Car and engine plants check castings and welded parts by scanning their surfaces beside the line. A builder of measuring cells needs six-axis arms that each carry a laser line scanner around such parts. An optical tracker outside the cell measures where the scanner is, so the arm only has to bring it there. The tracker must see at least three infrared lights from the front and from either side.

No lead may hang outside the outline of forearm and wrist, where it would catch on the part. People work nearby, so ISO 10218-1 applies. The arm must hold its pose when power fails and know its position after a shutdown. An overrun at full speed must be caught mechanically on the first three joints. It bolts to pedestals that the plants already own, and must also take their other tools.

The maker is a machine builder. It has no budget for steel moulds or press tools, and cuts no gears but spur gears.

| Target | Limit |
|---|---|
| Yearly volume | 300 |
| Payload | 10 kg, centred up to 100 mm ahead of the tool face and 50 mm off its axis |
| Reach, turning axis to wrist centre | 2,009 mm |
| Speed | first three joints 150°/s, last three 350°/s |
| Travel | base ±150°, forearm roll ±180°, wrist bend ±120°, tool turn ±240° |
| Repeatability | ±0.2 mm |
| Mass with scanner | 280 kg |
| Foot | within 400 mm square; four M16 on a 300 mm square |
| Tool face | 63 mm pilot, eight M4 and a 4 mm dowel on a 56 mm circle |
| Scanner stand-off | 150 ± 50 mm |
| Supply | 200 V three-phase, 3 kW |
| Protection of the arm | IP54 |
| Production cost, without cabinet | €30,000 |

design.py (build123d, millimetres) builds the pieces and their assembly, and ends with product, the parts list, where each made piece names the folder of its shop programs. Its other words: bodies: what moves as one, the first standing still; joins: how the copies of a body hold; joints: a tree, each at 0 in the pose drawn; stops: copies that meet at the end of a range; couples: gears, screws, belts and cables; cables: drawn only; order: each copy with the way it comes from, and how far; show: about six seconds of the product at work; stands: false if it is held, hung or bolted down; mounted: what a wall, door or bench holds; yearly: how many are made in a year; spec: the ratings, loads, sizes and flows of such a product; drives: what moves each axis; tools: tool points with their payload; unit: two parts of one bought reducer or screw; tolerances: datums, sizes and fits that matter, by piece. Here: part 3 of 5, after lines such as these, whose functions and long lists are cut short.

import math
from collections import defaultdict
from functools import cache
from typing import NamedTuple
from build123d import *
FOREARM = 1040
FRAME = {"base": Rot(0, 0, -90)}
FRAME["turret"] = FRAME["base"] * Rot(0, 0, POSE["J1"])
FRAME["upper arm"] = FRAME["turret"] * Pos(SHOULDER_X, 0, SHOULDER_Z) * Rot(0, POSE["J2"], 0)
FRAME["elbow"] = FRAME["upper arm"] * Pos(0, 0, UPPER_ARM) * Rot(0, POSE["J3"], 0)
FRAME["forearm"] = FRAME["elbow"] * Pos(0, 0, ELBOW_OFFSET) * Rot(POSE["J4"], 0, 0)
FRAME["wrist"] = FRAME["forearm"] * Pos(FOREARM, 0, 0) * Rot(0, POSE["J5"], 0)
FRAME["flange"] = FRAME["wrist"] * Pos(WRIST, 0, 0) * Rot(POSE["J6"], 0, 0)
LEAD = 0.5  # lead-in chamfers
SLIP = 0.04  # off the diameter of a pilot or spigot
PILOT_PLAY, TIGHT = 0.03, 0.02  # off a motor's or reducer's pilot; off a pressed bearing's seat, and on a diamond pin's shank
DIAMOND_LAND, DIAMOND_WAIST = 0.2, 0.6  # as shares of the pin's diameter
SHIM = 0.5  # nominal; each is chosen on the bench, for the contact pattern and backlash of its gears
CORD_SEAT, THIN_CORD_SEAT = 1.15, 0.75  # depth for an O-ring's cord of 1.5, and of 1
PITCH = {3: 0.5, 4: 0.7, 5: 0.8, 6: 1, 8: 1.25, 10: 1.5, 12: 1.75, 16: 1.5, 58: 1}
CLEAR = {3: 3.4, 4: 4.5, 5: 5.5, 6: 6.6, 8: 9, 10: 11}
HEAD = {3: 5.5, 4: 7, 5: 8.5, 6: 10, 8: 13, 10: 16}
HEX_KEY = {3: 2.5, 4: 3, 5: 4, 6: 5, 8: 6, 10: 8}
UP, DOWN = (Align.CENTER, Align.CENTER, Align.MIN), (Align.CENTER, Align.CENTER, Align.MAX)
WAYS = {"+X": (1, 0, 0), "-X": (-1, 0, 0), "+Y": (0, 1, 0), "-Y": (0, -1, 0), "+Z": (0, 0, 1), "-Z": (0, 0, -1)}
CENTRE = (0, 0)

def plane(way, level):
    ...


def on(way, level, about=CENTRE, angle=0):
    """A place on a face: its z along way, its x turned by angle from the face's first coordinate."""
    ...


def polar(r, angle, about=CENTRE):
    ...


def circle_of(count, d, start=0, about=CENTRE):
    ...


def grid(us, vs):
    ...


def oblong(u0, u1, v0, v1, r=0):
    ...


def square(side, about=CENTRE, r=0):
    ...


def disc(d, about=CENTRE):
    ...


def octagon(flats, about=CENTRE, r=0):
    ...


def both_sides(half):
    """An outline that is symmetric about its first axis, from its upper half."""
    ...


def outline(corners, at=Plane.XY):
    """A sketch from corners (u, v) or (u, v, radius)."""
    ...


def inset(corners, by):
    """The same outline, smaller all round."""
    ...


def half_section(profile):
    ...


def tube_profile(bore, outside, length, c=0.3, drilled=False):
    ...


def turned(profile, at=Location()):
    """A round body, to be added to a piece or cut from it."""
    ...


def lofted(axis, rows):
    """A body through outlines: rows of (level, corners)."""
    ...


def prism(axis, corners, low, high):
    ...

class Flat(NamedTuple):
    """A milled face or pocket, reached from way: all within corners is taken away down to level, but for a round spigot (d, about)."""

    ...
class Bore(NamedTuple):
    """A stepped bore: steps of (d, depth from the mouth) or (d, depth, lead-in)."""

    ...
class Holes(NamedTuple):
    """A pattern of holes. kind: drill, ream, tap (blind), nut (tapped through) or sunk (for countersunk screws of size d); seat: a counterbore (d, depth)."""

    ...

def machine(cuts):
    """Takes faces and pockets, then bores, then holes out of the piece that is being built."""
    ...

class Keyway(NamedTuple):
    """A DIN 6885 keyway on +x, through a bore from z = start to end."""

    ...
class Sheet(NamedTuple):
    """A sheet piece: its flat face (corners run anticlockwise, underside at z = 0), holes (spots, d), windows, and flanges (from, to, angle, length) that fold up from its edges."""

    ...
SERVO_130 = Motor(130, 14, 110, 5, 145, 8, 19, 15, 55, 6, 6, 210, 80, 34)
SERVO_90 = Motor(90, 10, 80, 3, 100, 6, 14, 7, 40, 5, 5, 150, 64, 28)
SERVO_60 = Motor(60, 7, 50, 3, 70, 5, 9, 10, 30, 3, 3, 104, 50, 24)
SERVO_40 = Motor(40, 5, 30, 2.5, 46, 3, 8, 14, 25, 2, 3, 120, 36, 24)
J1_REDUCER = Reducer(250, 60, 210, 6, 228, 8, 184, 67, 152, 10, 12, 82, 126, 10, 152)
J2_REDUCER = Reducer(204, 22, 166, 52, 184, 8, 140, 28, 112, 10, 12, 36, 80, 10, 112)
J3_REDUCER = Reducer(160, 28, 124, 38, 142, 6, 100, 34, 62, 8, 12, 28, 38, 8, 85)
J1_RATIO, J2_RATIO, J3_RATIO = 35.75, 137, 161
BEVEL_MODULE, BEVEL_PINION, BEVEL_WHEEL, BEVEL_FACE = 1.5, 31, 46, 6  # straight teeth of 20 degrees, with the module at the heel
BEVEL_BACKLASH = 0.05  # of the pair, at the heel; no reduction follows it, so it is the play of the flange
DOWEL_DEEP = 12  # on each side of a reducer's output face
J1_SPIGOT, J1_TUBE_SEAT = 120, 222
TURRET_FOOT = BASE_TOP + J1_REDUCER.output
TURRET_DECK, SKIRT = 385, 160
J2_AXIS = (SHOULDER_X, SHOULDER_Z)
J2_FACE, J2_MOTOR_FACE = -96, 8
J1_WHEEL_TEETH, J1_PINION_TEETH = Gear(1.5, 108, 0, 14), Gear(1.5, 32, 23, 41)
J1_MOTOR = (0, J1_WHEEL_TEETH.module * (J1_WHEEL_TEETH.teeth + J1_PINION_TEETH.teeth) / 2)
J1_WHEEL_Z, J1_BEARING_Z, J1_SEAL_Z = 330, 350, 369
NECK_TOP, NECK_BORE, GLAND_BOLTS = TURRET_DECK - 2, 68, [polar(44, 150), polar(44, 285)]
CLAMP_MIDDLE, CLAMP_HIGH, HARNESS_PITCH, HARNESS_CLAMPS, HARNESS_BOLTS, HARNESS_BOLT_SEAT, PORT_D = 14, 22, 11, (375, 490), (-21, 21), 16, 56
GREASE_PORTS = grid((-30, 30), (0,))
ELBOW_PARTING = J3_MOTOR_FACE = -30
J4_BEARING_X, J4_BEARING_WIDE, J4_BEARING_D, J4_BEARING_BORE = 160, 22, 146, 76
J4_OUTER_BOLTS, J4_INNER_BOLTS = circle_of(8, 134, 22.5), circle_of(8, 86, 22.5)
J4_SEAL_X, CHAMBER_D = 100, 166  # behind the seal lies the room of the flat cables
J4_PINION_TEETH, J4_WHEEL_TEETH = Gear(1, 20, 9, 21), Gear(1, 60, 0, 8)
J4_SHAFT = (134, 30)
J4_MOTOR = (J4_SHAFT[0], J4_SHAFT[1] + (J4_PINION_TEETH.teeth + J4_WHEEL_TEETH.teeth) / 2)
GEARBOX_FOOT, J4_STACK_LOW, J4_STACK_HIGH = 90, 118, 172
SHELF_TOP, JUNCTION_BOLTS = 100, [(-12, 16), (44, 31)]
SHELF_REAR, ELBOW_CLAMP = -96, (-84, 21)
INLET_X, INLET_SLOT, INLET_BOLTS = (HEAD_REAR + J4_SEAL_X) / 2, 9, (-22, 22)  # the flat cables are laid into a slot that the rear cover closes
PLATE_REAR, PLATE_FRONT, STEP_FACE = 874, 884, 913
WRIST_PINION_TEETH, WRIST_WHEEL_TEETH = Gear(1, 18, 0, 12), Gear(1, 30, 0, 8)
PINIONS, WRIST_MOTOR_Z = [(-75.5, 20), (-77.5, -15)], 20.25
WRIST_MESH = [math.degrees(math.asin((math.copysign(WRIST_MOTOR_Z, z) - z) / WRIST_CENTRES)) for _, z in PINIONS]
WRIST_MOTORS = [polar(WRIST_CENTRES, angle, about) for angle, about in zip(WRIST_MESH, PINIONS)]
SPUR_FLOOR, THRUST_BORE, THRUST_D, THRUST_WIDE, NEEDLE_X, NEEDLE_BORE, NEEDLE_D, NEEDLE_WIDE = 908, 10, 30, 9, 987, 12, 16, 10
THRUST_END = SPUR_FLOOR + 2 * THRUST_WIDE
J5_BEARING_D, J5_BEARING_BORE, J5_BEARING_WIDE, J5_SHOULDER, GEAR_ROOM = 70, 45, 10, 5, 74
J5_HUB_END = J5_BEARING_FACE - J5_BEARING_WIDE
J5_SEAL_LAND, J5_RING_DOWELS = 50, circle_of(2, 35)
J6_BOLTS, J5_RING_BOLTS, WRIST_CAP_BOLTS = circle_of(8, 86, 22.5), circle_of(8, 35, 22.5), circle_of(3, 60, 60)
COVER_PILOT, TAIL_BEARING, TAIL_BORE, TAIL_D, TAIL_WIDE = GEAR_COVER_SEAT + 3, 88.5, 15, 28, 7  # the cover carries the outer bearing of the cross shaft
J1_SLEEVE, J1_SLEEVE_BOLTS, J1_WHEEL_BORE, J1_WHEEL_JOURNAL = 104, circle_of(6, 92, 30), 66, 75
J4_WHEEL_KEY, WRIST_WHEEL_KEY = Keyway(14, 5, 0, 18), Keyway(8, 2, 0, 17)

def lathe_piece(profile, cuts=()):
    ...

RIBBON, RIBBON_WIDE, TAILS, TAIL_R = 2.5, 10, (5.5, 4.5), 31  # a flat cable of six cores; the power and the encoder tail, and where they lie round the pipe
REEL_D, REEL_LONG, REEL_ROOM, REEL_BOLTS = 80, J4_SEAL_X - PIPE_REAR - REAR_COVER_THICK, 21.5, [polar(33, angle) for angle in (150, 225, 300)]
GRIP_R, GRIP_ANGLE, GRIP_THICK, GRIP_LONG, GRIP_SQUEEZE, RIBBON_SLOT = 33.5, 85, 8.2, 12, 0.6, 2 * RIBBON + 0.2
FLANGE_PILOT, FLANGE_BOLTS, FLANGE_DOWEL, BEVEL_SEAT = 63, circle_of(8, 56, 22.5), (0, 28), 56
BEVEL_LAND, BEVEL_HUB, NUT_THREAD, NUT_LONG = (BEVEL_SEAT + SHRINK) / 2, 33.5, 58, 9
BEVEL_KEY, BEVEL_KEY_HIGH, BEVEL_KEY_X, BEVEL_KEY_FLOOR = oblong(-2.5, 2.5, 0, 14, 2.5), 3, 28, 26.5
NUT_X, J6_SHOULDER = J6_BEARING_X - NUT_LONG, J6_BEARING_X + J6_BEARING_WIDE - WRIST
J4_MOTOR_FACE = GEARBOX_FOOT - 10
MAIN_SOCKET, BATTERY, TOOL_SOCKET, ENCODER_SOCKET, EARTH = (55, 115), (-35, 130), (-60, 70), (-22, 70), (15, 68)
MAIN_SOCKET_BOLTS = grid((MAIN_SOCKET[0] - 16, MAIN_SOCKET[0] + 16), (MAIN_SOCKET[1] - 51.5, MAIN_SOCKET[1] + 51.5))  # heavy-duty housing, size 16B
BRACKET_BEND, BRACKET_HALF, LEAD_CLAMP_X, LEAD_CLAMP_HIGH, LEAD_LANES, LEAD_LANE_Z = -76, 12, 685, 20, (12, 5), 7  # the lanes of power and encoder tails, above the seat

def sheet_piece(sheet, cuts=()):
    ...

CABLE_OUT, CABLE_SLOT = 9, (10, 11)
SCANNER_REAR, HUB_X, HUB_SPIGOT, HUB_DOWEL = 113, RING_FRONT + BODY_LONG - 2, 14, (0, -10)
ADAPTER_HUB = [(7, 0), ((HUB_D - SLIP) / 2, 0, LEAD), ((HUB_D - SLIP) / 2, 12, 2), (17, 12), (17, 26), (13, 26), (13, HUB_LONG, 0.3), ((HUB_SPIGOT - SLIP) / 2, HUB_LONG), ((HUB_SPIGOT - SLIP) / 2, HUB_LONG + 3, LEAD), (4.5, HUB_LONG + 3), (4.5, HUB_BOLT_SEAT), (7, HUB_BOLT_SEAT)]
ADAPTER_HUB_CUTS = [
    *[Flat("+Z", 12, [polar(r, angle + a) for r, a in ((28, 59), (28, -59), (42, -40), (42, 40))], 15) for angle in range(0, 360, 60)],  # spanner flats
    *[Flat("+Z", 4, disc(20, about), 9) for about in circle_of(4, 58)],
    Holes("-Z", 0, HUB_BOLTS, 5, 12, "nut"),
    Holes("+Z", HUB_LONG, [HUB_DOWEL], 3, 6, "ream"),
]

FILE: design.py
@cache
def make_adapter_hub():
    return lathe_piece(ADAPTER_HUB, ADAPTER_HUB_CUTS)


# ---------------------------------------------------------------- scanner

SCANNER_FRONT, FRAME_HALF, SHELL_HALF, PIN_TIP, WEB = 256, 21, 36, 73, (13, 17)
CROWN, BROW, SHELF = (165, 58), (SCANNER_FRONT, 46), (38, 52)
SCANNER = [(SCANNER_REAR, -28, 40), (120, -57, 40), (158, -105, 10), (208, -105, 60), (SCANNER_FRONT, -96, 12), (*BROW, 10), (*CROWN, 80), (SCANNER_REAR, SHELF[1], 8)]
FRAME_OUTLINE = SCANNER[:-1] + [(SCANNER_REAR + 8, SHELF[1], 30), (44, SHELF[1], 2), (44, SHELF[0], 2), (SCANNER_REAR, SHELF[0], 12)]
FRAME_ROOM = [(126, -53, 20), (162, -99, 6), (207, -99, 40), (237, -93.5, 5), (237, -66, 5), (247, -60, 5), (247, 4, 5), (234, 10, 5), (234, 43.5, 5), (165, 52.5, 40), (141, 49, 5), (141, 30, 5), (126, 24, 5)]
SIDE_PINS, FRONT_PINS, PIN_D, PIN_STUD, FRONT_PIN_LONG = [(123, 40), (244, 32), (246, -85)], grid((0,), (17, -70)), 14, 11, 33
# Each pin is bonded in by its spigot. A flat on its foot, on the side of its emitters, clocks it in a pocket of the frame
PIN_SPIGOT, PIN_FOOT, PIN_FLAT, FRONT_PIN_TURN = 6, 2, 5.5, 90
SIDE_PIN_LONG, SHORT_PIN_LONG = PIN_TIP - FRAME_HALF, 38  # the lowest pin of each side is the short one
PIN_POCKET = both_sides([(PIN_FLAT + 0.05, PIN_D / 2 + 0.2, 2.2), (-PIN_D / 2 - 0.2, PIN_D / 2 + 0.2, PIN_D / 2 + 0.2)])
pin_seats = lambda way, level, spots, turn=0: [Flat(way, level, [(*polar(v, turn + 90, polar(u, turn, about)), r) for u, v, r in PIN_POCKET], 4) for about in spots]
SHELL_BOLTS = [(135, 46), (249, 17), (250, -72), (122, -42), (156, -96)]
BOARD_AT, BOARD_SIZE, BOARD_THICK, BOARD_SEAT = (186, 10), (84, 56), 1.6, 9
BOARD_HOLES = grid((-37, 37), (-23, 23))
BOARD_PLUGS = {"supply": (-36, 8), "camera": (-20, -23), "laser": (25, -23), "markers": (36, 0)}
BOARD_BOLTS = [(BOARD_AT[0] + u, BOARD_AT[1] + v) for u, v in BOARD_HOLES]
LASER_AT, CAMERA_AT, CAMERA_TILT = (226, -60), (176, -62), 15  # the camera's axis meets the laser sheet 150 below the window

LASER_BOLTS = [(LASER_AT[0] - 13, LASER_AT[1] + dz) for dz in (-7, 7)]
CAMERA_BOLTS = [polar(side * 21, CAMERA_TILT, CAMERA_AT) for side in (-1, 1)]
WINDOWS = [(LASER_AT[0], 16, -98.5), (187, 24, -102.5)]  # x, diameter and seat
INLET, LEAD_HOLE, LEAD_HOLE_D, WEB_HOLE = (61, 0), (0, 24.5), 15, (200, -27)  # the board's plug passes the lead's hole
# A duct under the shelf shuts in the connector's wiring side and its lead, up to that hole; its rim is bedded in sealant
DUCT, DUCT_HALF, DUCT_WALL, DUCT_BOLTS, DUCT_EAR = [(50, 44), (50, 22, 10), (102, 14.5, 10), (118, 14.5), (118, 44)], 11, 2, grid((61, 92), (-15.5, 15.5)), 3
FRAME_JIG_HOLES = [Holes("-Z", SHELF[0], DUCT_BOLTS, 3, 8, "tap")]
PANEL_SLOPE = math.degrees(math.atan2(CROWN[1] - BROW[1], BROW[0] - CROWN[0]))
PANEL_AT = Pos((CROWN[0] + BROW[0]) / 2 - 1, 0, (CROWN[1] + BROW[1]) / 2 + math.tan(math.radians(PANEL_SLOPE))) * Rot(0, PANEL_SLOPE, 0)
PANEL, PANEL_THICK = [(-37, -11, 4), (36, -15, 4), (36, 15, 4), (-37, 11, 4)], 2
PANEL_CUTS = [Flat("+Z", -0.6, inset(PANEL, -3), 4), Flat("+Z", -PANEL_THICK, PANEL, 4), Flat("+Z", -9, oblong(-28, 20, -7, 8, 4), 8)]
FRAME_CUTS = [
    Flat("-Y", WEB[0], FRAME_ROOM, 36),
    Flat("+Y", WEB[1], FRAME_ROOM, 6),
    *[seat for way, side in (("-Y", -1), ("+Y", 1)) for seat in pin_seats(way, side * (FRAME_HALF - PIN_FOOT), SIDE_PINS)],
    *pin_seats("+X", SCANNER_FRONT - PIN_FOOT, FRONT_PINS, FRONT_PIN_TURN),
    Holes("-Y", PIN_FOOT - FRAME_HALF, SIDE_PINS, PIN_SPIGOT, PIN_STUD - PIN_FOOT + 0.5, "ream"),
    Holes("+Y", FRAME_HALF - PIN_FOOT, SIDE_PINS, PIN_SPIGOT, PIN_STUD - PIN_FOOT + 0.5, "ream"),
    Holes("-Y", -FRAME_HALF, SHELL_BOLTS, 3, 9.5, "tap"),
    Holes("+Y", FRAME_HALF, SHELL_BOLTS, 3, 9.5, "tap"),
    Holes("+Y", WEB[1], BOARD_BOLTS + LASER_BOLTS + CAMERA_BOLTS, 3, WEB[1] - WEB[0], "nut"),
    Holes("+Y", WEB[1], [WEB_HOLE], 10, WEB[1] - WEB[0]),
    Holes("+X", SCANNER_FRONT - PIN_FOOT, FRONT_PINS, PIN_SPIGOT, 22, "ream"),
    Bore("-X", SCANNER_REAR, CENTRE, [(HUB_SPIGOT, 3.5, LEAD)]),
    Holes("-X", SCANNER_REAR + 3.5, [CENTRE], 8, 9.5, "nut"),
    Holes("-X", SCANNER_REAR, [HUB_DOWEL], 3, 6, "ream"),
    Holes("-X", SCANNER_REAR - 4, [LEAD_HOLE], LEAD_HOLE_D, 34),
    Holes("+Z", SHELF[1], [INLET], 16, SHELF[1] - SHELF[0], "nut"),
    *[Bore("-Z", -106, (x, 0), [(d, seat + 106), (d - 4, 14)]) for x, d, seat in WINDOWS],
]
SHELL_WALL, SHELL_BOLT_SEAT = 2.2, 33


def pin_profile(length, wire=2.8):
    spigot = (PIN_SPIGOT - SLIP) / 2
    return [(wire / 2, -PIN_STUD), (spigot, -PIN_STUD, LEAD), (spigot, -PIN_FOOT), (PIN_D / 2, -PIN_FOOT, 0.3), (PIN_D / 2, length, 2), (2.5, length), (2.5, length - 4), (wire / 2, length - 4)]


def emitter_spots(length):
    return [(0, length - 8), (0, length - 16)]


SIDE_PIN, SHORT_PIN, FRONT_PIN = map(pin_profile, (SIDE_PIN_LONG, SHORT_PIN_LONG, FRONT_PIN_LONG))
PIN_CLOCK = Flat("+X", PIN_FLAT, oblong(-PIN_D, PIN_D, -PIN_STUD, 0.3), 3)
PIN_LEAD = Holes("+X", PIN_D / 2, [(0, 5)], 2.5, PIN_D)  # right through, so that the lead leaves on the side of the room
SIDE_PIN_CUTS, SHORT_PIN_CUTS = ([PIN_CLOCK, Holes("+X", PIN_D / 2, emitter_spots(length), 5, 7), PIN_LEAD] for length in (SIDE_PIN_LONG, SHORT_PIN_LONG))
FRONT_PIN_CUTS = [PIN_CLOCK, Holes("+X", PIN_D / 2, emitter_spots(FRONT_PIN_LONG), 5, 7)]
STATUS_PANEL = Sheet(PANEL_THICK, inset(PANEL, 0.2), [])


@cache
def make_scanner_frame():
    with BuildPart() as frame:
        extrude(outline(FRAME_OUTLINE, plane("Y", 0)), FRAME_HALF, both=True)
        machine(FRAME_CUTS + FRAME_JIG_HOLES)
        add([PANEL_AT * room for cut in PANEL_CUTS for room in cut.rooms()], mode=Mode.SUBTRACT)
    return frame.part


@cache
def make_lead_duct():
    with BuildPart() as duct:
        extrude(outline(DUCT, plane("Y", 0)), DUCT_HALF, both=True)
        extrude(outline(oblong(55, 98, -FRAME_HALF + 1, FRAME_HALF - 1, 4), plane("Z", SHELF[0])), DUCT_EAR, (0, 0, -1))
        extrude(outline(inset(DUCT, DUCT_WALL), plane("Y", 0)), DUCT_HALF - DUCT_WALL, both=True, mode=Mode.SUBTRACT)
        extrude(outline(FRAME_OUTLINE, plane("Y", 0)), FRAME_HALF, both=True, mode=Mode.SUBTRACT)
        machine([Holes("-Z", SHELF[0] - DUCT_EAR, DUCT_BOLTS, 3.6, DUCT_EAR)])
    return duct.part


@cache
def make_left_shell():
    knee = SHELL_HALF - 5
    with BuildPart() as shell:
        add(lofted("Y", [(FRAME_HALF, SCANNER), (knee, inset(SCANNER, 0.8)), (SHELL_HALF, inset(SCANNER, 4))]))
        add(lofted("Y", [(FRAME_HALF - 1, inset(SCANNER, SHELL_WALL)), (knee - 1, inset(SCANNER, 0.8 + SHELL_WALL)), (SHELL_HALF - SHELL_WALL, inset(SCANNER, 3 + SHELL_WALL))]), mode=Mode.SUBTRACT)
        extrude([outline(disc(9, about), plane("Y", FRAME_HALF)) for about in SHELL_BOLTS], SHELL_BOLT_SEAT + 1 - FRAME_HALF, WAYS["+Y"])
        machine([Holes("+Y", SHELL_HALF, SHELL_BOLTS, 3.6, SHELL_HALF - FRAME_HALF, seat=(6.4, SHELL_HALF - SHELL_BOLT_SEAT)), Holes("+Y", SHELL_HALF, SIDE_PINS, PIN_D + 0.7, SHELL_HALF - FRAME_HALF)])
    return shell.part


@cache
def make_right_shell():
    return mirror(make_left_shell(), Plane.XZ)


@cache
def make_side_pin():
    return lathe_piece(SIDE_PIN, SIDE_PIN_CUTS)


@cache
def make_short_pin():
    return lathe_piece(SHORT_PIN, SHORT_PIN_CUTS)


@cache
def make_front_pin():
    return lathe_piece(FRONT_PIN, FRONT_PIN_CUTS)


@cache
def make_status_panel():
    return sheet_piece(STATUS_PANEL)


@cache
def make_scanner_board():
    with BuildPart() as board:
        with BuildSketch():
            RectangleRounded(*BOARD_SIZE, 3)
            with Locations(*BOARD_HOLES):
                Circle(1.6, mode=Mode.SUBTRACT)
        extrude(amount=BOARD_THICK)
    return board.part


# ---------------------------------------------------------------- standard parts


def hex_socket(size, top, deep):
    with BuildSketch(Plane.XY.offset(top)) as socket:
        RegularPolygon(size / 2, 6, major_radius=False)
    extrude(socket.sketch, -deep, mode=Mode.SUBTRACT)


@cache
def make_screw(kind, d, length):
    """ISO 4762 cap, ISO 7380 button, ISO 10642 countersunk or ISO 4026 set screw."""
    r = d / 2
    head, top = {
        "Cap": ([(r, 0), (HEAD[d] / 2, 0), (HEAD[d] / 2, d, 0.08 * d)], d),
        "Button": ([(r, 0), (0.95 * d, 0), (0.95 * d, 0.1 * d), (0.75 * d, 0.38 * d), (0.4 * d, 0.55 * d)], 0.55 * d),
        "Countersunk": ([(r, -0.62 * d), (1.12 * d, 0)], 0),
        "Set": ([(r, 0)], 0),
    }[kind]
    with BuildPart() as screw:
        revolve(half_section([(0, -length), (r, -length, 0.1 * d), *head, (0, top)]), Axis.Z)
        hex_socket(HEX_KEY[d] * (1 if kind == "Cap" else 0.7), top, 0.45 * d)
    return screw.part


@cache
def make_ring(bore, outside, length):
    """A washer, spacer sleeve or plain ring."""
    return lathe_piece(tube_profile(bore, outside, length, 0))


@cache
def make_shim(bore, outside):
    return make_ring(bore + 0.1, outside - 0.1, SHIM)


@cache
def make_dowel(d, length):
    return lathe_piece([(0, 0), (d / 2, 0, 0.1 * d), (d / 2, length, 0.1 * d), (0, length)])


@cache
def make_diamond_pin(d, length):
    """A locating pin with a round p6 shank; its head is relieved to two lands, on x."""
    r, head, neck = (d + TIGHT) / 2, (d - SLIP) / 2, length / 2 - 0.5
    relief = [(r, DIAMOND_LAND * r), (r, d), (-r, d), (-r, DIAMOND_LAND * r), (0, DIAMOND_WAIST * r)]
    with BuildPart() as pin:
        revolve(half_section([(0, 0), (r, 0, 0.1 * d), (r, neck), (head, neck), (head, length, 0.1 * d), (0, length)]), Axis.Z)
        extrude([outline([(u, side * v) for u, v in relief], plane("Z", neck)) for side in (1, -1)], length - neck, WAYS["+Z"], mode=Mode.SUBTRACT)
    return pin.part


@cache
def make_nut():
    with BuildPart() as nut:
        with BuildSketch():
            RegularPolygon(4, 6, major_radius=False)
            Circle(2.5, mode=Mode.SUBTRACT)
        extrude(amount=4.7)
    return nut.part


@cache
def make_o_ring(bore, cord):
    with BuildPart() as ring:
        Torus((bore + cord) / 2, cord / 2)
    return ring.part


@cache
def make_lip_seal(shaft, outside, width):
    a, b = shaft / 2, outside / 2
    wall = min(b - a, width) / 4
    return lathe_piece([(a + wall, 0), (b, 0), (b, width), (b - wall, width), (b - wall, wall), (a + 1.6 * wall, wall), (a + 1.2 * wall, 0.8 * width), (a, 0.8 * width), (a, 0.6 * width)])


def race(bore, outside, width, split, inner):
    """One ring of a rolling bearing; the rolling elements are drawn as a rib of the outer ring."""
    rib, gap = min(split - bore / 2, width / 2) * 0.35, 0 if inner else 0.04
    path = [(split + gap, 0), (split + gap, width / 2 - rib), (split + gap - rib, width / 2), (split + gap, width / 2 + rib), (split + gap, width)]
    r = (bore if inner else outside) / 2
    return [(r, 0, 0.3), *path, (r, width, 0.3)]


@cache
def make_bearing_ring(bore, outside, width, inner):
    return lathe_piece(race(bore, outside, width, bore / 2 + (outside - bore) * (0.26 if bore < 40 else 0.22), inner))


@cache
def make_j4_bearing_ring(inner):
    bolts = Holes("+Z", J4_BEARING_WIDE, J4_INNER_BOLTS, CLEAR[5], J4_BEARING_WIDE) if inner else Holes("+Z", J4_BEARING_WIDE, J4_OUTER_BOLTS, 5, 16)
    return lathe_piece(race(J4_BEARING_BORE, J4_BEARING_D, J4_BEARING_WIDE, 54, inner), [bolts])


# ---------------------------------------------------------------- servo motors

BIG_PLUG, POWER_PLUG, SMALL_PLUG, WRIST_PLUG = (36, 14, 20), (16, 16, 12), (16, 9, 10), (11, 9, 8)  # body, height and coupling thread: no power plug fits an encoder's socket
PLUGS = {
    BIG_PLUG: ("Large motor plug", "power, 5 poles and earth, 250 V 28 A"),
    POWER_PLUG: ("Motor power plug", "M-coded for power, 5 poles and earth, 630 V 8 A"),
    SMALL_PLUG: ("Small motor plug", "screened for an encoder, 6 poles, 30 V 2 A"),
    WRIST_PLUG: ("Wrist motor plug", "screened for an encoder, 6 poles, 30 V 1.5 A"),
}
SOCKET_DEEP = 5


def motor_sockets(m):
    """The power and brake socket, then the encoder's: the part that carries it, its place and its plug."""
    if m is SERVO_40:
        return {"stator": (on("+X", m.flange / 2, (0, -56)), POWER_PLUG), "brake": (on("+X", m.flange / 2, (0, -96)), WRIST_PLUG)}
    return {"brake": (on("+X", m.flange / 2 + 2, (0, -0.84 * m.length)), BIG_PLUG if m.flange > 60 else POWER_PLUG), "encoder": (on("+X", m.cap / 2 + 2, (0, -m.length - m.cap_long / 2)), SMALL_PLUG)}


def add_socket(m, part):
    if part in motor_sockets(m):
        place, plug = motor_sockets(m)[part]
        with Locations(place):
            Box(plug[0], plug[0], SOCKET_DEEP + 2, align=DOWN)
            Cylinder(plug[2] / 2, SOCKET_DEEP, align=DOWN, mode=Mode.SUBTRACT)


def rotor_sizes(m):
    """Radius of the journals and of the magnets, and where the magnets begin and end."""
    return m.shaft / 2 + 1.5 + m.shaft // 12, 0.24 * m.flange, -0.14 * m.length, -0.56 * m.length


def add_key(d, width, low, high):
    add(prism("X", oblong(-width / 2 + 0.01, width / 2 - 0.01, low, high, width / 2 - 0.01), 0, d / 2 + 0.4 * width))


@cache
def make_motor_stator(m):
    journal, magnets, front, rear = rotor_sizes(m)
    seal = m.pilot / 2 + 0.8
    with BuildPart() as stator:
        extrude(outline(square(m.flange, r=0.06 * m.flange)), m.ear, (0, 0, -1))
        extrude(outline(octagon(m.flange - 0.2, r=0.02 * m.flange)), 0.68 * m.length, (0, 0, -1))
        Cylinder((m.pilot - PILOT_PLAY) / 2, m.pilot_high, align=UP)
        add(turned([(0, 10), (journal + 0.03, 10), (journal + 0.03, front + 0.1), (magnets + 0.5, front + 0.1), (magnets + 0.5, rear - 0.1), (journal + 0.03, rear - 0.1), (journal + 0.03, -m.length), (0, -m.length)]), mode=Mode.SUBTRACT)
        add([turned(oblong(0.27 * m.flange, 0.43 * m.flange, z - 0.025 * m.length, z + 0.025 * m.length)) for z in (front + 0.02 * m.length, rear - 0.02 * m.length)], mode=Mode.SUBTRACT)  # room round the end windings
        add(turned(oblong(seal, seal + 2.1, -CORD_SEAT, 0)), mode=Mode.SUBTRACT)
        machine([Holes("+Z", 0, m.bolts(), CLEAR[m.screw], m.ear)])
        add_socket(m, "stator")
    return stator.part


@cache
def make_motor_rotor(m):
    journal, magnets, front, rear = rotor_sizes(m)
    r, disc_z, code = m.shaft / 2 - 0.01, -0.72 * m.length, -m.length - 4
    with BuildPart() as rotor:
        revolve(half_section([(0, m.reach), (r, m.reach, 0.3), (r, m.collar), (journal, m.collar), (journal, front), (magnets, front), (magnets, rear), (journal, rear), (journal, disc_z), (magnets, disc_z), (magnets, disc_z - 4), (journal, disc_z - 4), (journal, code), (0.25 * m.cap, code), (0.25 * m.cap, code - 1), (0, code - 1)]), Axis.Z)
        add_key(m.shaft, m.key, m.collar + 1, m.reach - 1)
        machine([Holes("+Z", m.reach, [CENTRE], m.end_screw, 3.5 * m.end_screw)])
    return rotor.part


@cache
def make_motor_brake(m):
    journal, magnets, _, _ = rotor_sizes(m)
    top, disc_z = -0.68 * m.length, -0.72 * m.length
    with BuildPart() as brake:
        extrude(outline(octagon(m.flange - 0.2, r=0.02 * m.flange), Plane.XY.offset(top)), m.length + top, (0, 0, -1))
        add(turned([(0, top), (journal + 1, top), (journal + 1, disc_z + 0.3), (magnets + 1, disc_z + 0.3), (magnets + 1, disc_z - 4.3), (journal + 1, disc_z - 4.3), (journal + 1, -m.length), (0, -m.length)]), mode=Mode.SUBTRACT)
        add_socket(m, "brake")
    return brake.part


@cache
def make_motor_encoder(m):
    with BuildPart() as encoder:
        extrude(outline(square(1.12 * m.cap, r=0.3 * m.cap) if m.flange > 60 else octagon(m.cap + 2), Plane.XY.offset(-m.length)), 0.18 * m.cap_long, (0, 0, -1))
        add(lofted("Z", [(-m.length - m.cap_long, octagon(m.cap - 4, r=3)), (-m.length - m.cap_long + 2, octagon(m.cap, r=3)), (-m.length, octagon(m.cap, r=3))]))
        add(prism("Z", disc(0.56 * m.cap), -m.length - 0.5 * m.cap_long, -m.length), mode=Mode.SUBTRACT)
        add_socket(m, "encoder")
    return encoder.part


@cache
def make_plug(side, high, thread):
    """A keyed, screw-locked angle plug; its cable leaves toward +x."""
    with BuildPart() as plug:
        extrude(outline(square(side, r=side / 5)), high, (0, 0, 1))
        Cylinder(thread / 2, SOCKET_DEEP - 1, align=DOWN)
        add(prism("X", disc(high - 1, (0, high / 2)), 0, side / 2 + 6))
    return plug.part




def reducer_step(rv):
    """Where the case's pin ring reaches in between the carrier's two main bearings: radius, from, to."""
    middle = (rv.flange - rv.deep) / 2
    return rv.carrier / 2 - 7, middle - 0.2 * (rv.flange + rv.deep), middle + 0.2 * (rv.flange + rv.deep)


@cache
def make_reducer_case(rv):
    r, body = rv.carrier / 2 + 0.03, (rv.body - PILOT_PLAY) / 2
    ring, low, high = reducer_step(rv)
    profile = [(r, -rv.deep), (body, -rv.deep, LEAD), (body, -4.3), (body - 1.6, -4.3), (body - 1.6, -1.5), (body, -1.5), (body, 0), (rv.outside / 2, 0, LEAD), (rv.outside / 2, rv.flange, 1.5), (r, rv.flange), (r, high), (ring, high), (ring, low), (r, low)]
    return lathe_piece(profile, [Holes("+Z", rv.flange, rv.case_bolts(), CLEAR[rv.case_screw], rv.flange, seat=(HEAD[rv.case_screw] + 1, rv.case_screw + 1))])


FACE_GROOVE = 1.55  # for a cord of 2


@cache
def make_reducer_carrier(rv):
    r, bore = rv.carrier / 2 - SLIP / 2, rv.hollow / 2
    ring, low, high = reducer_step(rv)
    seal, spigot = rv.face_seal / 2, (J1_SPIGOT - SLIP) / 2
    face = [(r, rv.output, LEAD), (seal + 2.7, rv.output), (seal + 2.7, rv.output - FACE_GROOVE), (seal, rv.output - FACE_GROOVE), (seal, rv.output)]
    face += [(spigot, rv.output), (spigot, rv.output + 3, LEAD), (bore, rv.output + 3)] if rv is J1_REDUCER else [(bore, rv.output)]
    cranks = [Holes("+Z", rv.output, GREASE_PORTS, 14, rv.output - low)] if rv is J2_REDUCER else []  # the crankshafts' bores, by which the grease goes in and out
    profile = [(bore, -rv.deep), (r, -rv.deep), (r, low - 0.05), (ring - 0.05, low - 0.05), (ring - 0.05, high + 0.05), (r, high + 0.05), *face]
    return lathe_piece(profile, [Holes("+Z", rv.output, rv.output_bolts(), rv.output_screw, 2.2 * rv.output_screw), Holes("+Z", rv.output, rv.dowels(), rv.dowel + TIGHT, DOWEL_DEEP + 1), *cranks])


@cache
def make_input_sleeve():
    top, bore, r = J1_WHEEL_Z + 2 - TURRET_FOOT, J1_WHEEL_BORE / 2, J1_REDUCER.hollow / 2 - 0.04
    return lathe_piece([(bore, -45), (r, -45, 1), (r, top - 12), ((J1_SLEEVE - SLIP) / 2, top - 12), ((J1_SLEEVE - SLIP) / 2, top, LEAD), (bore, top)], [Holes("+Z", top, J1_SLEEVE_BOLTS, 5, 12)])


INPUT_WEB = 10


@cache
def make_input_gear(rv, m, length):
    """A reducer's input gear, bored and keyed for the motor; z = 0 is the motor shaft's collar."""
    socket, r = m.reach - m.collar + 1, rv.hollow / 2 - 0.5
    bore, seat = CLEAR[m.end_screw] / 2, HEAD[m.end_screw] / 2 + 1
    with BuildPart() as gear:
        revolve(half_section([(m.shaft / 2, 0, LEAD), (r, 0, 1), (r, length, 1), (seat, length), (seat, socket + INPUT_WEB), (bore, socket + INPUT_WEB), (bore, socket), (m.shaft / 2, socket)]), Axis.Z)
        Keyway(m.shaft, m.key, 0, socket).cut()
    return gear.part


def keyed_shaft(profile, key, low, high, end, way, screw):
    with BuildPart() as shaft:
        revolve(half_section(profile), Axis.Z)
        add_key(key.bore, key.width, low, high)
        machine([Holes(way, end, [CENTRE], screw, 3.2 * screw)])
    return shaft.part


J4_RING_X, J4_BAND = J4_SEAL_X + 42, (49, 64)


@cache
def make_j4_hypoid_ring():
    bore, back = J4_BEARING_BORE / 2, J4_BEARING_X - SHIM - J4_RING_X
    profile = [(bore, 0, LEAD), (J4_BAND[0], 0), (J4_BAND[0], 2), (J4_BAND[1], 2, 1), (J4_BAND[1], back - 1), (53, back - 1), (53, back), (bore - SLIP / 2, back), (bore - SLIP / 2, back + 4, LEAD), (35, back + 4), (35, 5), (bore, 5)]
    return lathe_piece(profile, [Holes("-Z", 0, J4_INNER_BOLTS, CLEAR[5], back)])


@cache
def make_j4_hypoid_pinion():
    tail, shoulder = J4_WHEEL_KEY.bore / 2 - 0.01, J4_STACK_HIGH + SHIM - J4_STACK_LOW
    profile = [(0, -17), (tail, -17, LEAD), (tail, 0.5), (10, 0.5, LEAD), (10, shoulder), (13, shoulder), (13, shoulder + 6, 1), (8, shoulder + 6), (8, 68), (9.8, 70), (9, 87), (0, 87)]
    return keyed_shaft(profile, J4_WHEEL_KEY, -16, -1, -17, "-Z", 6)


PINION_HEAD = 5.3  # gears without teeth are drawn to their pitch faces
J5_BAND, J6_BAND = (28, 35.5), (16, 25)  # between these radii the ring gears have their teeth
# A lock nut on each wrist pinion clamps wheel and bearings against its shoulder with 7 kN; J5's thrust is 3.4 kN at peak torque, 80 MPa in the thread.
PINION_NUT, WRIST_TAIL = (8, 0.75, 16, 5.5), 23  # thread, pitch, outside and length


@cache
def make_wrist_hypoid_pinion(offset, band):
    tail, shoulder, journal = WRIST_WHEEL_KEY.bore / 2 - 0.01, THRUST_END + SHIM - SPUR_FLOOR, NEEDLE_X + NEEDLE_WIDE + 2 - SPUR_FLOOR
    tip, heel = (FOREARM - SPUR_FLOOR - math.sqrt(r**2 - offset**2) for r in band)
    seat, shank = THRUST_BORE / 2, NEEDLE_BORE / 2 - 0.02
    profile = [(0, -WRIST_TAIL), (tail, -WRIST_TAIL, 0.5), (tail, 0.5), (seat, 0.5, 0.3), (seat, shoulder), (7.5, shoulder), (7.5, shoulder + 6), (shank, shoulder + 8), (shank, journal), (4.5, journal + 4), (4.5, heel - 1), (PINION_HEAD, heel), (PINION_HEAD - 0.3, tip), (0, tip)]
    with BuildPart() as shaft:
        revolve(half_section(profile), Axis.Z)
        add_key(WRIST_WHEEL_KEY.bore, WRIST_WHEEL_KEY.width, -14, -1)
    return shaft.part


@cache
def make_pinion_nut():
    """A slotted precision lock nut."""
    d, _, outside, length = PINION_NUT
    with BuildPart() as nut:
        revolve(half_section(tube_profile(d, outside, length)), Axis.Z)
        with PolarLocations(outside / 2, 4):
            Box(3, 3, length, align=UP, mode=Mode.SUBTRACT)
    return nut.part


J5_RING_Y, J5_RING_WEB, J5_RING_SEAT = J5_HUB_END - SHIM, 7, 4.2
# Along the cross shaft, from the wrist centre. It runs in a bearing at each end, one in the hub and one in the gear cover, with the ring gear between them.
CROSS_BEARING, J6_RING_Z, CROSS_END = 40, 64, 83
CROSS_KEY, CROSS_KEY_LONG, CROSS_KEY_Z, CROSS_SCREW_SEAT = Keyway(12, 4, J6_RING_Z, CROSS_END + 1), 16, J6_RING_Z + 1, CROSS_END + 6


@cache
def make_j5_hypoid_ring():
    (inner, outer), top, rim = J5_BAND, J5_RING_Y - PINIONS[0][0] - PINION_HEAD - 0.2, J5_SHOULDER
    profile = [(10, -3), (11.98, -3, 0.3), (11.98, 0), (27.5, 0), (30, 1), (30, rim), (outer, rim), (outer, top, 0.5), (inner, top), (inner, J5_RING_WEB), (10, J5_RING_WEB)]
    return lathe_piece(profile, [Holes("+Z", J5_RING_WEB, J5_RING_BOLTS, CLEAR[4], J5_RING_WEB, seat=(7.5, J5_RING_SEAT)), Holes("+Z", J5_RING_WEB, J5_RING_DOWELS, 4 + TIGHT, J5_RING_WEB)])


@cache
def make_j6_hypoid_ring():
    (inner, outer), face, back, end = J6_BAND, PINION_HEAD + 0.2 - PINIONS[1][0], TAIL_BEARING - 0.5, TAIL_BEARING + TAIL_WIDE
    outside = [(9.5, J6_RING_Z, 0.3), (9.5, face + 1.5), (inner, face + 1.5), (inner, face), (outer, face, 0.5), (outer, back, 0.5), (9.5, back), (9.5, TAIL_BEARING), (TAIL_BORE / 2, TAIL_BEARING), (TAIL_BORE / 2, end, 0.3)]
    with BuildPart() as ring:
        revolve(half_section([(6, J6_RING_Z, 0.3), *outside, (4, end), (4, CROSS_SCREW_SEAT), (CLEAR[4] / 2, CROSS_SCREW_SEAT), (CLEAR[4] / 2, CROSS_KEY.end), (6, CROSS_KEY.end)]), Axis.Z)
        CROSS_KEY.cut()
    return ring.part


BEVEL_CONE = BEVEL_MODULE * math.hypot(BEVEL_PINION, BEVEL_WHEEL) / 2  # from the wrist centre to the heel
BEVEL_TOE = 1 - BEVEL_FACE / BEVEL_CONE


def on_cone(teeth, share, rise):
    """(r, z) of a bevel gear: at that share of the cone's length, and so many modules above the pitch cone."""
    sine = teeth * BEVEL_MODULE / 2 / BEVEL_CONE
    cosine = math.sqrt(1 - sine**2)
    return share * (BEVEL_CONE * sine + rise * BEVEL_MODULE * cosine), share * (BEVEL_CONE * cosine - rise * BEVEL_MODULE * sine)


def cut_bevel_teeth(teeth, first):
    """Involute gaps, drawn on the back cone and run toward the apex; first: the angle of one gap."""
    m, (r, z) = BEVEL_MODULE, on_cone(teeth, 1, 0)
    pitch = BEVEL_CONE * r / z
    involute = lambda at: math.tan(a := math.acos(min(1, pitch * math.cos(math.radians(20)) / at))) - a
    half_gap = lambda at: math.degrees((math.pi * m + BEVEL_BACKLASH) / 4 / pitch + involute(at) - involute(pitch))
    flank = [polar(pitch + rise * m, half_gap(pitch + rise * m)) for rise in (-1.25, -0.8, 0, 0.65, 1.3)]
    sections = []
    for share in (BEVEL_TOE - 0.01, 1.02):
        sides = [[Vector(on_cone(teeth, share, (u - pitch) / m)[0], side * v * share, on_cone(teeth, share, (u - pitch) / m)[1]) for u, v in flank] for side in (1, -1)]
        sections.append(Wire([*[Edge.make_spline(side) for side in sides], *[Edge.make_line(sides[0][k], sides[1][k]) for k in (0, -1)]]))
    gap = Solid.make_loft(sections, ruled=True)
    add([Rot(Z=first + 360 * k / teeth) * gap for k in range(teeth)], mode=Mode.SUBTRACT)


@cache
def make_cross_shaft():
    """The J6 bevel pinion with its shaft; z = 0 is the wrist centre."""
    shoulder, cone = CROSS_BEARING - SHIM, [on_cone(BEVEL_PINION, share, rise) for share, rise in ((BEVEL_TOE, -2), (BEVEL_TOE, 1), (1, 1), (1, -3))]
    profile = [(0, cone[0][1]), *cone, (7.8, cone[-1][1]), (7.8, shoulder), (6, shoulder), (6, CROSS_BEARING + 6), (5.99, CROSS_BEARING + 6), (5.99, CROSS_END, 0.3), (0, CROSS_END)]
    with BuildPart() as shaft:
        revolve(half_section(profile), Axis.Z)
        cut_bevel_teeth(BEVEL_PINION, 0)
        add(Pos(Z=CROSS_KEY_Z) * make_parallel_key(), mode=Mode.SUBTRACT)
        machine([Holes("+Z", CROSS_END, [CENTRE], 4, 12.8)])
    return shaft.part


@cache
def make_parallel_key():
    """DIN 6885 A, as it lies in the cross shaft."""
    half = CROSS_KEY.width / 2 - 0.01
    with BuildPart() as key:
        extrude(outline(oblong(-half, half, 0, CROSS_KEY_LONG, half), plane("X", CROSS_KEY.top - 0.2)), CROSS_KEY.width, WAYS["-X"])
    return key.part


@cache
def make_bevel_key():
    """DIN 6885-3 A, the low form."""
    with BuildPart() as key:
        extrude(outline(BEVEL_KEY, plane("X", 0)), BEVEL_KEY_HIGH, WAYS["+X"])
    return key.part


@cache
def make_bevel_ring():
    """Its roots lie outside its bore, and its tips turn 0.7 clear of the housing."""
    r, front, cone = BEVEL_SEAT / 2, NUT_X - SHIM, [on_cone(BEVEL_WHEEL, share, rise) for share, rise in ((BEVEL_TOE, -1.6), (BEVEL_TOE, 1), (1, 1), (1, -1.8))]
    with BuildPart() as ring:
        revolve(half_section([(r, cone[0][1] + 1), *cone, (BEVEL_HUB, cone[-1][1] + 2), (BEVEL_HUB, front), (r, front, LEAD)]), Axis.Z)
        cut_bevel_teeth(BEVEL_WHEEL, 180 + 180 / BEVEL_WHEEL)
        extrude(outline(oblong(0, BEVEL_KEY_FLOOR + BEVEL_KEY_HIGH + 0.2, BEVEL_KEY[0][0] - 0.01, BEVEL_KEY[1][0] + 0.01), plane("Z", front)), front - BEVEL_KEY_X + 1, (0, 0, -1), mode=Mode.SUBTRACT)
    return ring.part

# ---------------------------------------------------------------- fittings and electrics


@cache
def make_port_fitting(head, high):
    """A sight glass or filler plug with an M16 x 1.5 stub."""
    with BuildPart() as fitting:
        revolve(half_section([(0, -7), (8, -7, 0.8), (8, 0), (head / 2, 0), (head / 2, high, 1), (0, high)]), Axis.Z)
        hex_socket(8, high, 2)
    return fitting.part


@cache
def make_rubber_cap(stub, head, wall):
    """Its barb springs out behind the wall."""
    return lathe_piece([(0, -wall - 2), (stub / 2 - 0.5, -wall - 2), (stub / 2 + 0.6, -wall), (stub / 2, -wall), (stub / 2, 0), (head / 2, 0), (head / 2, 1.5, 0.8), (0, 1.5)])


@cache
def make_cable_grip():
    """Squeezed between the adapter's ring and body."""
    with BuildPart() as grip:
        Box(CABLE_SLOT[0], CABLE_SLOT[1] + 0.6, 12, align=UP)
        Cylinder(4, 12, align=UP, mode=Mode.SUBTRACT)
    return grip.part


@cache
def make_ribbon_grip():
    """Pushed over the flat cables into the hub's pocket, which squeezes it; the pipe's flange keeps it there."""
    with BuildPart() as grip:
        Box(GRIP_THICK + GRIP_SQUEEZE, GRIP_LONG, REEL_LONG, align=DOWN)
        Box(RIBBON_SLOT, GRIP_LONG, REEL_ROOM, align=DOWN, mode=Mode.SUBTRACT)
    return grip.part


@cache
def make_lead_clamp():
    """A stacked twin clamp, as it is closed on its leads."""
    with BuildPart() as clamp:
        extrude(outline(oblong(-8, 8, -BRACKET_HALF, BRACKET_HALF, 2)), LEAD_CLAMP_HIGH, (0, 0, 1))
        add([prism("X", disc(d, (side * LEAD_LANE_Z, high)), -8, 8) for d, high in zip(TAILS, LEAD_LANES) for side in (-1, 1)], mode=Mode.SUBTRACT)
        Cylinder(CLEAR[4] / 2, LEAD_CLAMP_HIGH, align=UP, mode=Mode.SUBTRACT)
    return clamp.part


@cache
def make_port_grommet():
    r = PORT_D / 2
    return lathe_piece([(r - 3.4, -10, 1), (r + 0.3, -10, 0.8), (r + 0.3, 0), (r + 2, 0), (r + 2, 2, 0.5), (r - 3.4, 2, 1)])


TRUNK_LANES = ((-HARNESS_PITCH, 8), (0, 12), (HARNESS_PITCH, 8))
TURRET_LANES = {"signal": (-16, 8), "power": (-5, 12), "tool": (6, 8), "earth": (15, 4)}
HARNESS = {  # each cable that rises through J1: its diameter, its place in the base's clamp, and its lane in the tube
    "tool": (8, -36, (12, -14)),
    "signal": (8, -25, (-12, -14)),
    "J2 encoder": (5, -16, (-2, 3)),
    "J1 encoder": (5, -8, (6, 17)),
    "earth": (4, -1, (14, 3)),
    "power": (12, 10, (0, -17)),
    "J2": (9, 23, (-16, 2)),
    "J1": (9, 35, (-8, 15)),
}
BASE_LANES = tuple((y, d) for d, y, _ in HARNESS.values())
GLAND_HIGH, GLAND_EAR, INLET_THICK = 12, 4, 4


@cache
def make_harness_clamp(lanes, bolts):
    """Both halves, as they are closed on their cables."""
    with BuildPart() as clamp:
        extrude(outline(oblong(bolts[0] - 6, bolts[1] + 6, -8, 8, 3)), CLAMP_HIGH, (0, 0, 1))
        add([prism("Y", disc(d, (x, CLAMP_MIDDLE)), -8, 8) for x, d in lanes], mode=Mode.SUBTRACT)
        machine([Holes("+Z", CLAMP_HIGH, grid(bolts, (0,)), CLEAR[4], CLAMP_HIGH, seat=(7.5, CLAMP_HIGH - HARNESS_BOLT_SEAT))])
    return clamp.part


@cache
def make_j1_gland():
    """It turns with the turret, grips each cable and shuts the mouth of the J1 tube."""
    with BuildPart() as gland:
        revolve(half_section([(0, -7), (NECK_BORE / 2 - 0.05, -7, 1), (NECK_BORE / 2 - 0.05, 0), (38, 0), (38, GLAND_HIGH, 2), (0, GLAND_HIGH)]), Axis.Z)
        extrude([outline(disc(15, about)) for about in GLAND_BOLTS], GLAND_EAR, (0, 0, 1))
        add([prism("Z", disc(d, lane), -7, GLAND_HIGH) for d, _, lane in HARNESS.values()], mode=Mode.SUBTRACT)
        machine([Holes("+Z", GLAND_EAR, GLAND_BOLTS, CLEAR[4], GLAND_EAR)])
    return gland.part


@cache
def make_inlet_gland():
    """It is split across its slot, and grips the four flat cables."""
    with BuildPart() as gland:
        extrude(outline(oblong(-14, 14, INLET_BOLTS[0] - 8, INLET_BOLTS[1] + 8, 5)), INLET_THICK, (0, 0, 1))
        extrude(outline(oblong(-RIBBON_WIDE - 0.5, RIBBON_WIDE + 0.5, -RIBBON - 0.2, RIBBON + 0.2, 1)), INLET_THICK, (0, 0, 1), mode=Mode.SUBTRACT)
        machine([Holes("+Z", INLET_THICK, grid((0,), INLET_BOLTS), CLEAR[4], INLET_THICK)])
    return gland.part


@cache
def make_buffer_sleeve(pin):
    return make_ring(pin.d - 0.5, pin.buffer, pin.buffer_long)


@cache
def make_bumper():
    return lathe_piece([(0, -11), (4, -11, LEAD), (4, 0), (10.5, 0), (10.5, 5), (22, 7, 2), (22, 24), (14, 31, 3), (0, 31)])


@cache
def make_clamp():
    """A saddle for the user's dress pack."""
    with BuildPart() as clamp:
        extrude(outline(oblong(-13, 13, -20, 20, 4)), 16, (0, 0, 1))
        add(prism("X", disc(26, (0, 23)), -14, 14), mode=Mode.SUBTRACT)
        machine([Holes("+Z", 10, [CENTRE], CLEAR[5], 10, seat=(9.5, 5.5))])
    return clamp.part


@cache
def make_main_socket():
    with BuildPart() as socket:
        extrude(outline(oblong(-21.5, 21.5, -57, 57, 4)), 5, (0, 0, 1))
        add(prism("Z", oblong(-20, 20, -46, 46, 4), 5, 29))
        add(prism("Z", oblong(-17, 17, -42, 42, 2), -22, 0))
        add(prism("Z", oblong(-17, 17, -42, 42, 2), 12, 29), mode=Mode.SUBTRACT)
        with Locations(*[(u, v, 12) for u, v in grid((-10, 0, 10), (12, 27))]):  # J1 and J2
            Cylinder(2, 10, align=UP)
        with Locations(*[(u, v, 12) for u, v in grid(range(-12, 13, 6), range(-27, -5, 7))]):  # J3 to J6, and the brakes
            Cylinder(1.25, 10, align=UP)
        for side in (-1, 1):  # locking levers
            add(prism("X", [(side * v, z) for v, z in ((38, 16), (46, 16), (47.5, 36), (43, 38))], -23, 23) - prism("Z", oblong(-19.5, 19.5, -45, 45), 0, 40))
        machine([Holes("+Z", 5, [(u - MAIN_SOCKET[0], v - MAIN_SOCKET[1]) for u, v in MAIN_SOCKET_BOLTS], CLEAR[4], 5)])
    return socket.part


CELLS, CELL_LONG, BATTERY_FLANGE, LID_BOLTS = circle_of(4, 50, 45), 61.5, 3, circle_of(2, 64, 90)


@cache
def make_battery_case():
    with BuildPart() as case:
        extrude(outline(square(92, r=5)), BATTERY_FLANGE, (0, 0, 1))
        add(prism("Z", square(76, r=8), -CELL_LONG - 1, 0))
        machine([Bore("+Z", BATTERY_FLANGE, about, [(34.4, CELL_LONG)]) for about in CELLS])
        machine([Holes("+Z", BATTERY_FLANGE, circle_of(4, 116, 45), CLEAR[4], BATTERY_FLANGE), Holes("+Z", BATTERY_FLANGE, LID_BOLTS, 4, 10)])
    return case.part


@cache
def make_battery_lid():
    with BuildPart() as lid:
        extrude(outline(octagon(90, r=8)), BATTERY_FLANGE, (0, 0, 1))
        machine([Holes("+Z", BATTERY_FLANGE, LID_BOLTS, CLEAR[4], BATTERY_FLANGE)])
    return lid.part


@cache
def make_cell():
    return lathe_piece([(0, 0), (17, 0, 1), (17, CELL_LONG - 1.5, 1), (4.5, CELL_LONG - 1.5), (4.5, CELL_LONG), (0, CELL_LONG)])


@cache
def make_tool_socket():
    return lathe_piece([(0, -18), (10, -18), (10, 0), (13, 0), (13, 3), (10, 3), (10, 14), (8, 14), (8, 4), (0, 4)])


JUNCTION = oblong(-20, 62, 6, 50, 4)
JUNCTION_HIGH, JUNCTION_PLUG = 30, 12
JUNCTION_PLUGS = {  # the keyed push-pull plug of each lead, and its diameter; they stand 7 or more apart
    "power": (on("-X", JUNCTION[0][0], (ELBOW_CLAMP[1], CLAMP_MIDDLE)), 26),
    **{lead: (on("+Y", JUNCTION[2][1], about), d) for lead, (about, d) in {"J3": ((48, 15), 20), "J3 encoder": ((25, 15), 12), "J4": ((4, 21), 16), "J4 encoder": ((-13, 8), 12)}.items()},
    **{lead: (on("+Z", JUNCTION_HIGH, about), d) for lead, (about, d) in {"signal": ((4, 36), 20), "J5": ((21, 16), 16), "J5 encoder": ((33, 41), 12), "J6": ((45, 16), 16), "J6 encoder": ((55, 41), 12)}.items()},
}


@cache
def make_junction():
    with BuildPart() as block:
        extrude(outline(JUNCTION), JUNCTION_HIGH, (0, 0, 1))
        add([turned([(0, -3), (d / 2, -3), (d / 2, JUNCTION_PLUG, 1), (0, JUNCTION_PLUG)], place) for place, d in JUNCTION_PLUGS.values()])
        machine([Holes("+Z", JUNCTION_HIGH, JUNCTION_BOLTS, CLEAR[5], JUNCTION_HIGH, seat=(9.5, JUNCTION_HIGH - 8))])
    return block.part


@cache
def make_scanner_plug():
    """A panel connector, M16 x 1.5, with its moulded strain relief."""
    return lathe_piece([(0, -17), (6, -17), (6, -14), (8, -14), (8, 0), (16.5, 0), (16.5, 2), (12, 3), (8.5, 10), (8.5, 13), (9.5, 13), (9.5, 17, 1), (0, 17)])


@cache
def make_laser():
    """It shines toward -z."""
    with BuildPart() as laser:
        Cylinder(7, 56)
        add(prism("Y", oblong(-18, 7, -12, 12, 2), WEB[0] - 6, WEB[0]))
        add(prism("Y", oblong(-6, 6, -12, 12), 0, WEB[0] - 6))
        machine([Holes("-Y", WEB[0] - 6, [(x - LASER_AT[0], z - LASER_AT[1]) for x, z in LASER_BOLTS], CLEAR[3], 6)])
    return laser.part


@cache
def make_camera():
    """It looks toward -z."""
    with BuildPart() as camera:
        Box(30, 2 * WEB[0], 30)
        Cylinder(9, 33, align=DOWN)
        add(prism("Y", oblong(-26, 26, -8, 8, 2), WEB[0] - 6, WEB[0]))
        machine([Holes("-Y", WEB[0] - 6, grid((-21, 21), (0,)), CLEAR[3], 6)])
    return camera.part


@cache
def make_disc(d, thick):
    """A window, or the lens of an infrared emitter."""
    with BuildPart() as glass:
        Cylinder(d / 2, thick, align=UP)
    return glass.part


# ---------------------------------------------------------------- putting it together

HERE = Location()
MOTOR_PLACE = {
    "J1": (SERVO_130, "turret", on("-Z", TURRET_DECK, J1_MOTOR, 180)),
    "J2": (SERVO_130, "turret", on("-Y", J2_MOTOR_FACE, J2_AXIS, 270)),
    "J3": (SERVO_90, "elbow", on("-Y", J3_MOTOR_FACE, CENTRE, 90)),
    "J4": (SERVO_60, "elbow", on("+Z", J4_MOTOR_FACE, J4_MOTOR, 180)),
    "J5": (SERVO_40, "forearm", on("+X", PLATE_REAR, WRIST_MOTORS[0], 180)),
    "J6": (SERVO_40, "forearm", on("+X", PLATE_REAR, WRIST_MOTORS[1], 180)),
}
PLUG_TURN = {"J1": (90, 180), "J2": (180, 180), "J3": (180, 180), "J4": (180, 180), "J5": (270 + 22, 270), "J6": (270 - 22, 270)}
SPINDLES = {  # what turns inside a link: a gap of each wheel faces a tooth of its pinion
    "J1 centre gear": ("turret", on("+Z", J1_WHEEL_Z, CENTRE, 90)),
    "J1 rotor": ("turret", on("-Z", TURRET_DECK, J1_MOTOR, 270 + 180 / J1_PINION_TEETH.teeth)),
    "J2 rotor": MOTOR_PLACE["J2"][1:],
    "J3 rotor": MOTOR_PLACE["J3"][1:],
    "J4 shaft": ("elbow", on("+Z", J4_STACK_LOW, J4_SHAFT, 90)),
    "J4 rotor": ("elbow", on("+Z", J4_MOTOR_FACE, J4_MOTOR, 270 + 180 / J4_PINION_TEETH.teeth)),
    "J5 shaft": ("forearm", on("+X", SPUR_FLOOR, PINIONS[0], WRIST_MESH[0])),
    "J5 rotor": ("forearm", on("+X", PLATE_REAR, WRIST_MOTORS[0], 180 + WRIST_MESH[0] + 180 / WRIST_PINION_TEETH.teeth)),
    "cross shaft": ("wrist", on("-Y", 0)),
    "J6 shaft": ("forearm", on("+X", SPUR_FLOOR, PINIONS[1], WRIST_MESH[1])),
    "J6 rotor": ("forearm", on("+X", PLATE_REAR, WRIST_MOTORS[1], 180 + WRIST_MESH[1] + 180 / WRIST_PINION_TEETH.teeth)),
}
FRAME.update({body: FRAME[link] * place for body, (link, place) in SPINDLES.items()})
SERVOS = {SERVO_130: ("2.5 kW", 7.96, 12000), SERVO_90: ("1 kW", 3.18, 5300), SERVO_60: ("500 W", 1.59, 1800), SERVO_40: ("250 W", 0.4, 1000)}  # rating, rated N m (at 3000 rpm; the smallest at 6000, and it runs to 8000) and grams
REDUCERS = {"J1": (J1_REDUCER, J1_RATIO, 20000), "J2": (J2_REDUCER, J2_RATIO, 12000), "J3": (J3_REDUCER, J3_RATIO, 6300)}
SCREW_STANDARD = {"Cap": "ISO4762", "Button": "ISO7380", "Countersunk": "ISO10642", "Set": "ISO4026"}
PLACES, BODIES, JOINS, BOUGHT, DRIVEN_BY = defaultdict(list), {body: [] for body in FRAME}, [], {}, {}


def world(body, point):
    return [round(v, 3) for v in (FRAME[body] * Pos(point)).position]


def heading(body, way):
    return [round(v, 6) for v in (FRAME[body] * Pos(WAYS.get(way, way))).position - FRAME[body].position]


def fit(name, body, places=HERE):
    """Sets copies of a piece at places on a body, and gives their names."""
    names = []
    for place in places if isinstance(places, list) else [places]:
        PLACES[name].append(FRAME[body] * place)
        names.append(f"{name}-{len(PLACES[name])}")
    BODIES[body] += names
    return names


def step(names, body, way, travel=300):
    """way: where it comes from, in the body's frame; or several moves (way, length) from its place outward."""
    if isinstance(way, list):
        return {"put": names, "path": [[v * length for v in heading(body, move)] for move, length in way]}
    return {"put": names, "from": heading(body, way), "travel": travel}


def put(name, body, places=HERE, way="+Z", travel=300, **joins):
    """One step of the assembly; press=, snap= or glue= names the copy that it is joined to."""
    names = fit(name, body, places)
    JOINS.extend([copy, other, how] for how, other in joins.items() for copy in names)
    return step(names, body, way, travel)


def group(name, steps, body, way, travel=400):
    return [{"group": name, "steps": steps}, step(["@" + name], body, way, travel)]


def pattern(way, level, spots, angle=0):
    return [on(way, level, about, angle) for about in spots]


def buy(name, sold_as, **facts):
    BOUGHT[name] = {"bought": sold_as, **facts}
    return name


def threads(d, places, length, male=False, pitch=None):
    return [{"male": male, "d": d, "pitch": pitch or PITCH[d], "from": list(place.position), "to": list((place * Pos(Z=-length)).position)} for place in places]


def screw_name(kind, d, length):
    return buy(f"{kind} screw M{d}x{length}", f"{SCREW_STANDARD[kind]} M{d}x{length}", finish="blackened steel" if kind == "Cap" else "zinc steel")


def screws(d, length, body, way, level, spots=(CENTRE,), kind="Cap", travel=300):
    """Screws whose heads bear at level."""
    return put(screw_name(kind, d, length), body, pattern(way, level, spots), way, travel)


def dowels(d, length, body, way, level, spots, into):
    return put(buy(f"Dowel {d}x{length}", f"ISO2338 {d}x{length}"), body, pattern(way, level, spots), way, press=into)


def pin_pair(d, length, body, way, level, spots, into):
    """A round dowel and a diamond pin, whose lands stand across the line of their centres."""
    first, second = spots
    across = math.degrees(math.atan2(second[1] - first[1], second[0] - first[0])) + 90
    pin = buy(f"Diamond pin {d}x{length}", f"diamond locating pin {d} p6 x {length}, head {d - SLIP:g} with lands of {DIAMOND_LAND * d:g}", material="hardened steel", finish="steel")
    return [dowels(d, length, body, way, level, [first], into), put(pin, body, on(way, level, second, across), way, press=into)]


def end_screw(d, length, washer, body, way, level, about=CENTRE):
    """A thick washer (outside, thickness) and its screw, on a shaft's end."""
    name = buy(f"End washer {washer[0]}x{washer[1]} M{d}", f"shaft end washer {CLEAR[d]} x {washer[0]} x {washer[1]}", material="steel", finish="blackened steel")
    return [put(name, body, on(way, level, about), way), screws(d, length, body, way, level + washer[1] * sum(WAYS[way]), [about])]


def shim(bore, outside, body, place, way):
    return put(buy(f"Shim {bore}x{outside}", f"shim ring DIN 988, {bore} x {outside} x {SHIM}", material="steel"), body, place, way)


def stop_pin(name, pin, sleeve, body, level, about, into):
    """Its shank is set with retaining compound, and lets go when it is warmed."""
    buy(sleeve, f"polyurethane buffer sleeve {pin.d - 0.5} x {pin.buffer} x {pin.buffer_long}", material="rubber", finish="black rubber")
    return [put(name, body, on("-Y", level, about), "-Y", glue=into), put(sleeve, body, on("-Y", level - pin.out + pin.buffer_long + 1, about), "-Y", press=f"{name}-1")]


def harness_clamp(body, place, name="Harness clamp", bolts=HARNESS_BOLTS, length=25, cables="three cables"):
    way = tuple(place.z_axis.direction)
    clamp = put(buy(name, "split cable clamp with rubber liners, " + cables, material="PA6", finish="black plastic"), body, place, way)
    return [clamp, put(screw_name("Cap", 4, length), body, [place * at for at in pattern("+Z", HARNESS_BOLT_SEAT, grid(bolts, (0,)))], way)]


def earth_lug(body, way, level, about, length=10):
    lug = buy("Earth lug", "ring terminal M4 with toothed washer", material="brass", finish="nickel")
    return [put(lug, body, on(way, level, about), way), screws(4, length, body, way, level + 2 * sum(WAYS[way]), [about])]


def o_ring(bore, cord, body, place, way):
    return put(buy(f"O-ring {bore}x{cord}", f"ORING {bore}x{cord}", material="rubber NBR"), body, place, way)


def lip_seal(shaft, outside, width, body, place, way, into):
    name = buy(f"Lip seal {shaft}x{outside}x{width}", f"rotary shaft seal {shaft} x {outside} x {width}", material="rubber NBR", finish="black rubber")
    return put(name, body, place, way, press=into)


def bearing(name, sold_as, outer, inner, place, way, seat=None, shaft=None, grams=0):
    """Both rings at one place of the inner ring's body; seat and shaft are the copies that they are pressed to."""
    facts = {"material": "bearing steel", "grams": grams / 2}
    rings = fit(buy(f"{name} outer ring", sold_as, **facts), outer, FRAME[outer].inverse() * FRAME[inner] * place) + fit(buy(f"{name} inner ring", sold_as, **facts), inner, place)
    JOINS.extend([ring, other, "press"] for ring, other in zip(rings, (seat, shaft)) if other)
    return step(rings, inner, way)


def servo(axis):
    """The motor as it is bought, with the O-ring in its face."""
    m, link, place = MOTOR_PLACE[axis]
    rating, _, grams = SERVOS[m]
    tapped = {part: threads(plug[2], [at], SOCKET_DEEP, pitch=1) for part, (at, plug) in motor_sockets(m).items()}
    tapped["rotor"] = threads(m.end_screw, [Pos(Z=m.reach)], 3.5 * m.end_screw)
    copies = []
    for part, share in {"stator": 0.58, "rotor": 0.19, "brake": 0.19, "encoder": 0.04}.items():
        name = buy(f"Servo {rating} {part}", f"AC servo motor 200 V {rating} with 24 V brake, absolute encoder and shaft oil seal", grams=round(share * grams), finish="steel" if part == "rotor" else "#2a2a2c paint", threads=tapped.get(part))
        copies += fit(name, f"{axis} rotor") if part == "rotor" else fit(name, link, place)
    DRIVEN_BY[axis] = copies[:2]
    return [step(copies, f"{axis} rotor", "-Z"), o_ring(m.pilot + 2, 1.5, link, place * Pos(Z=-CORD_SEAT / 2), tuple(place.z_axis.direction))]
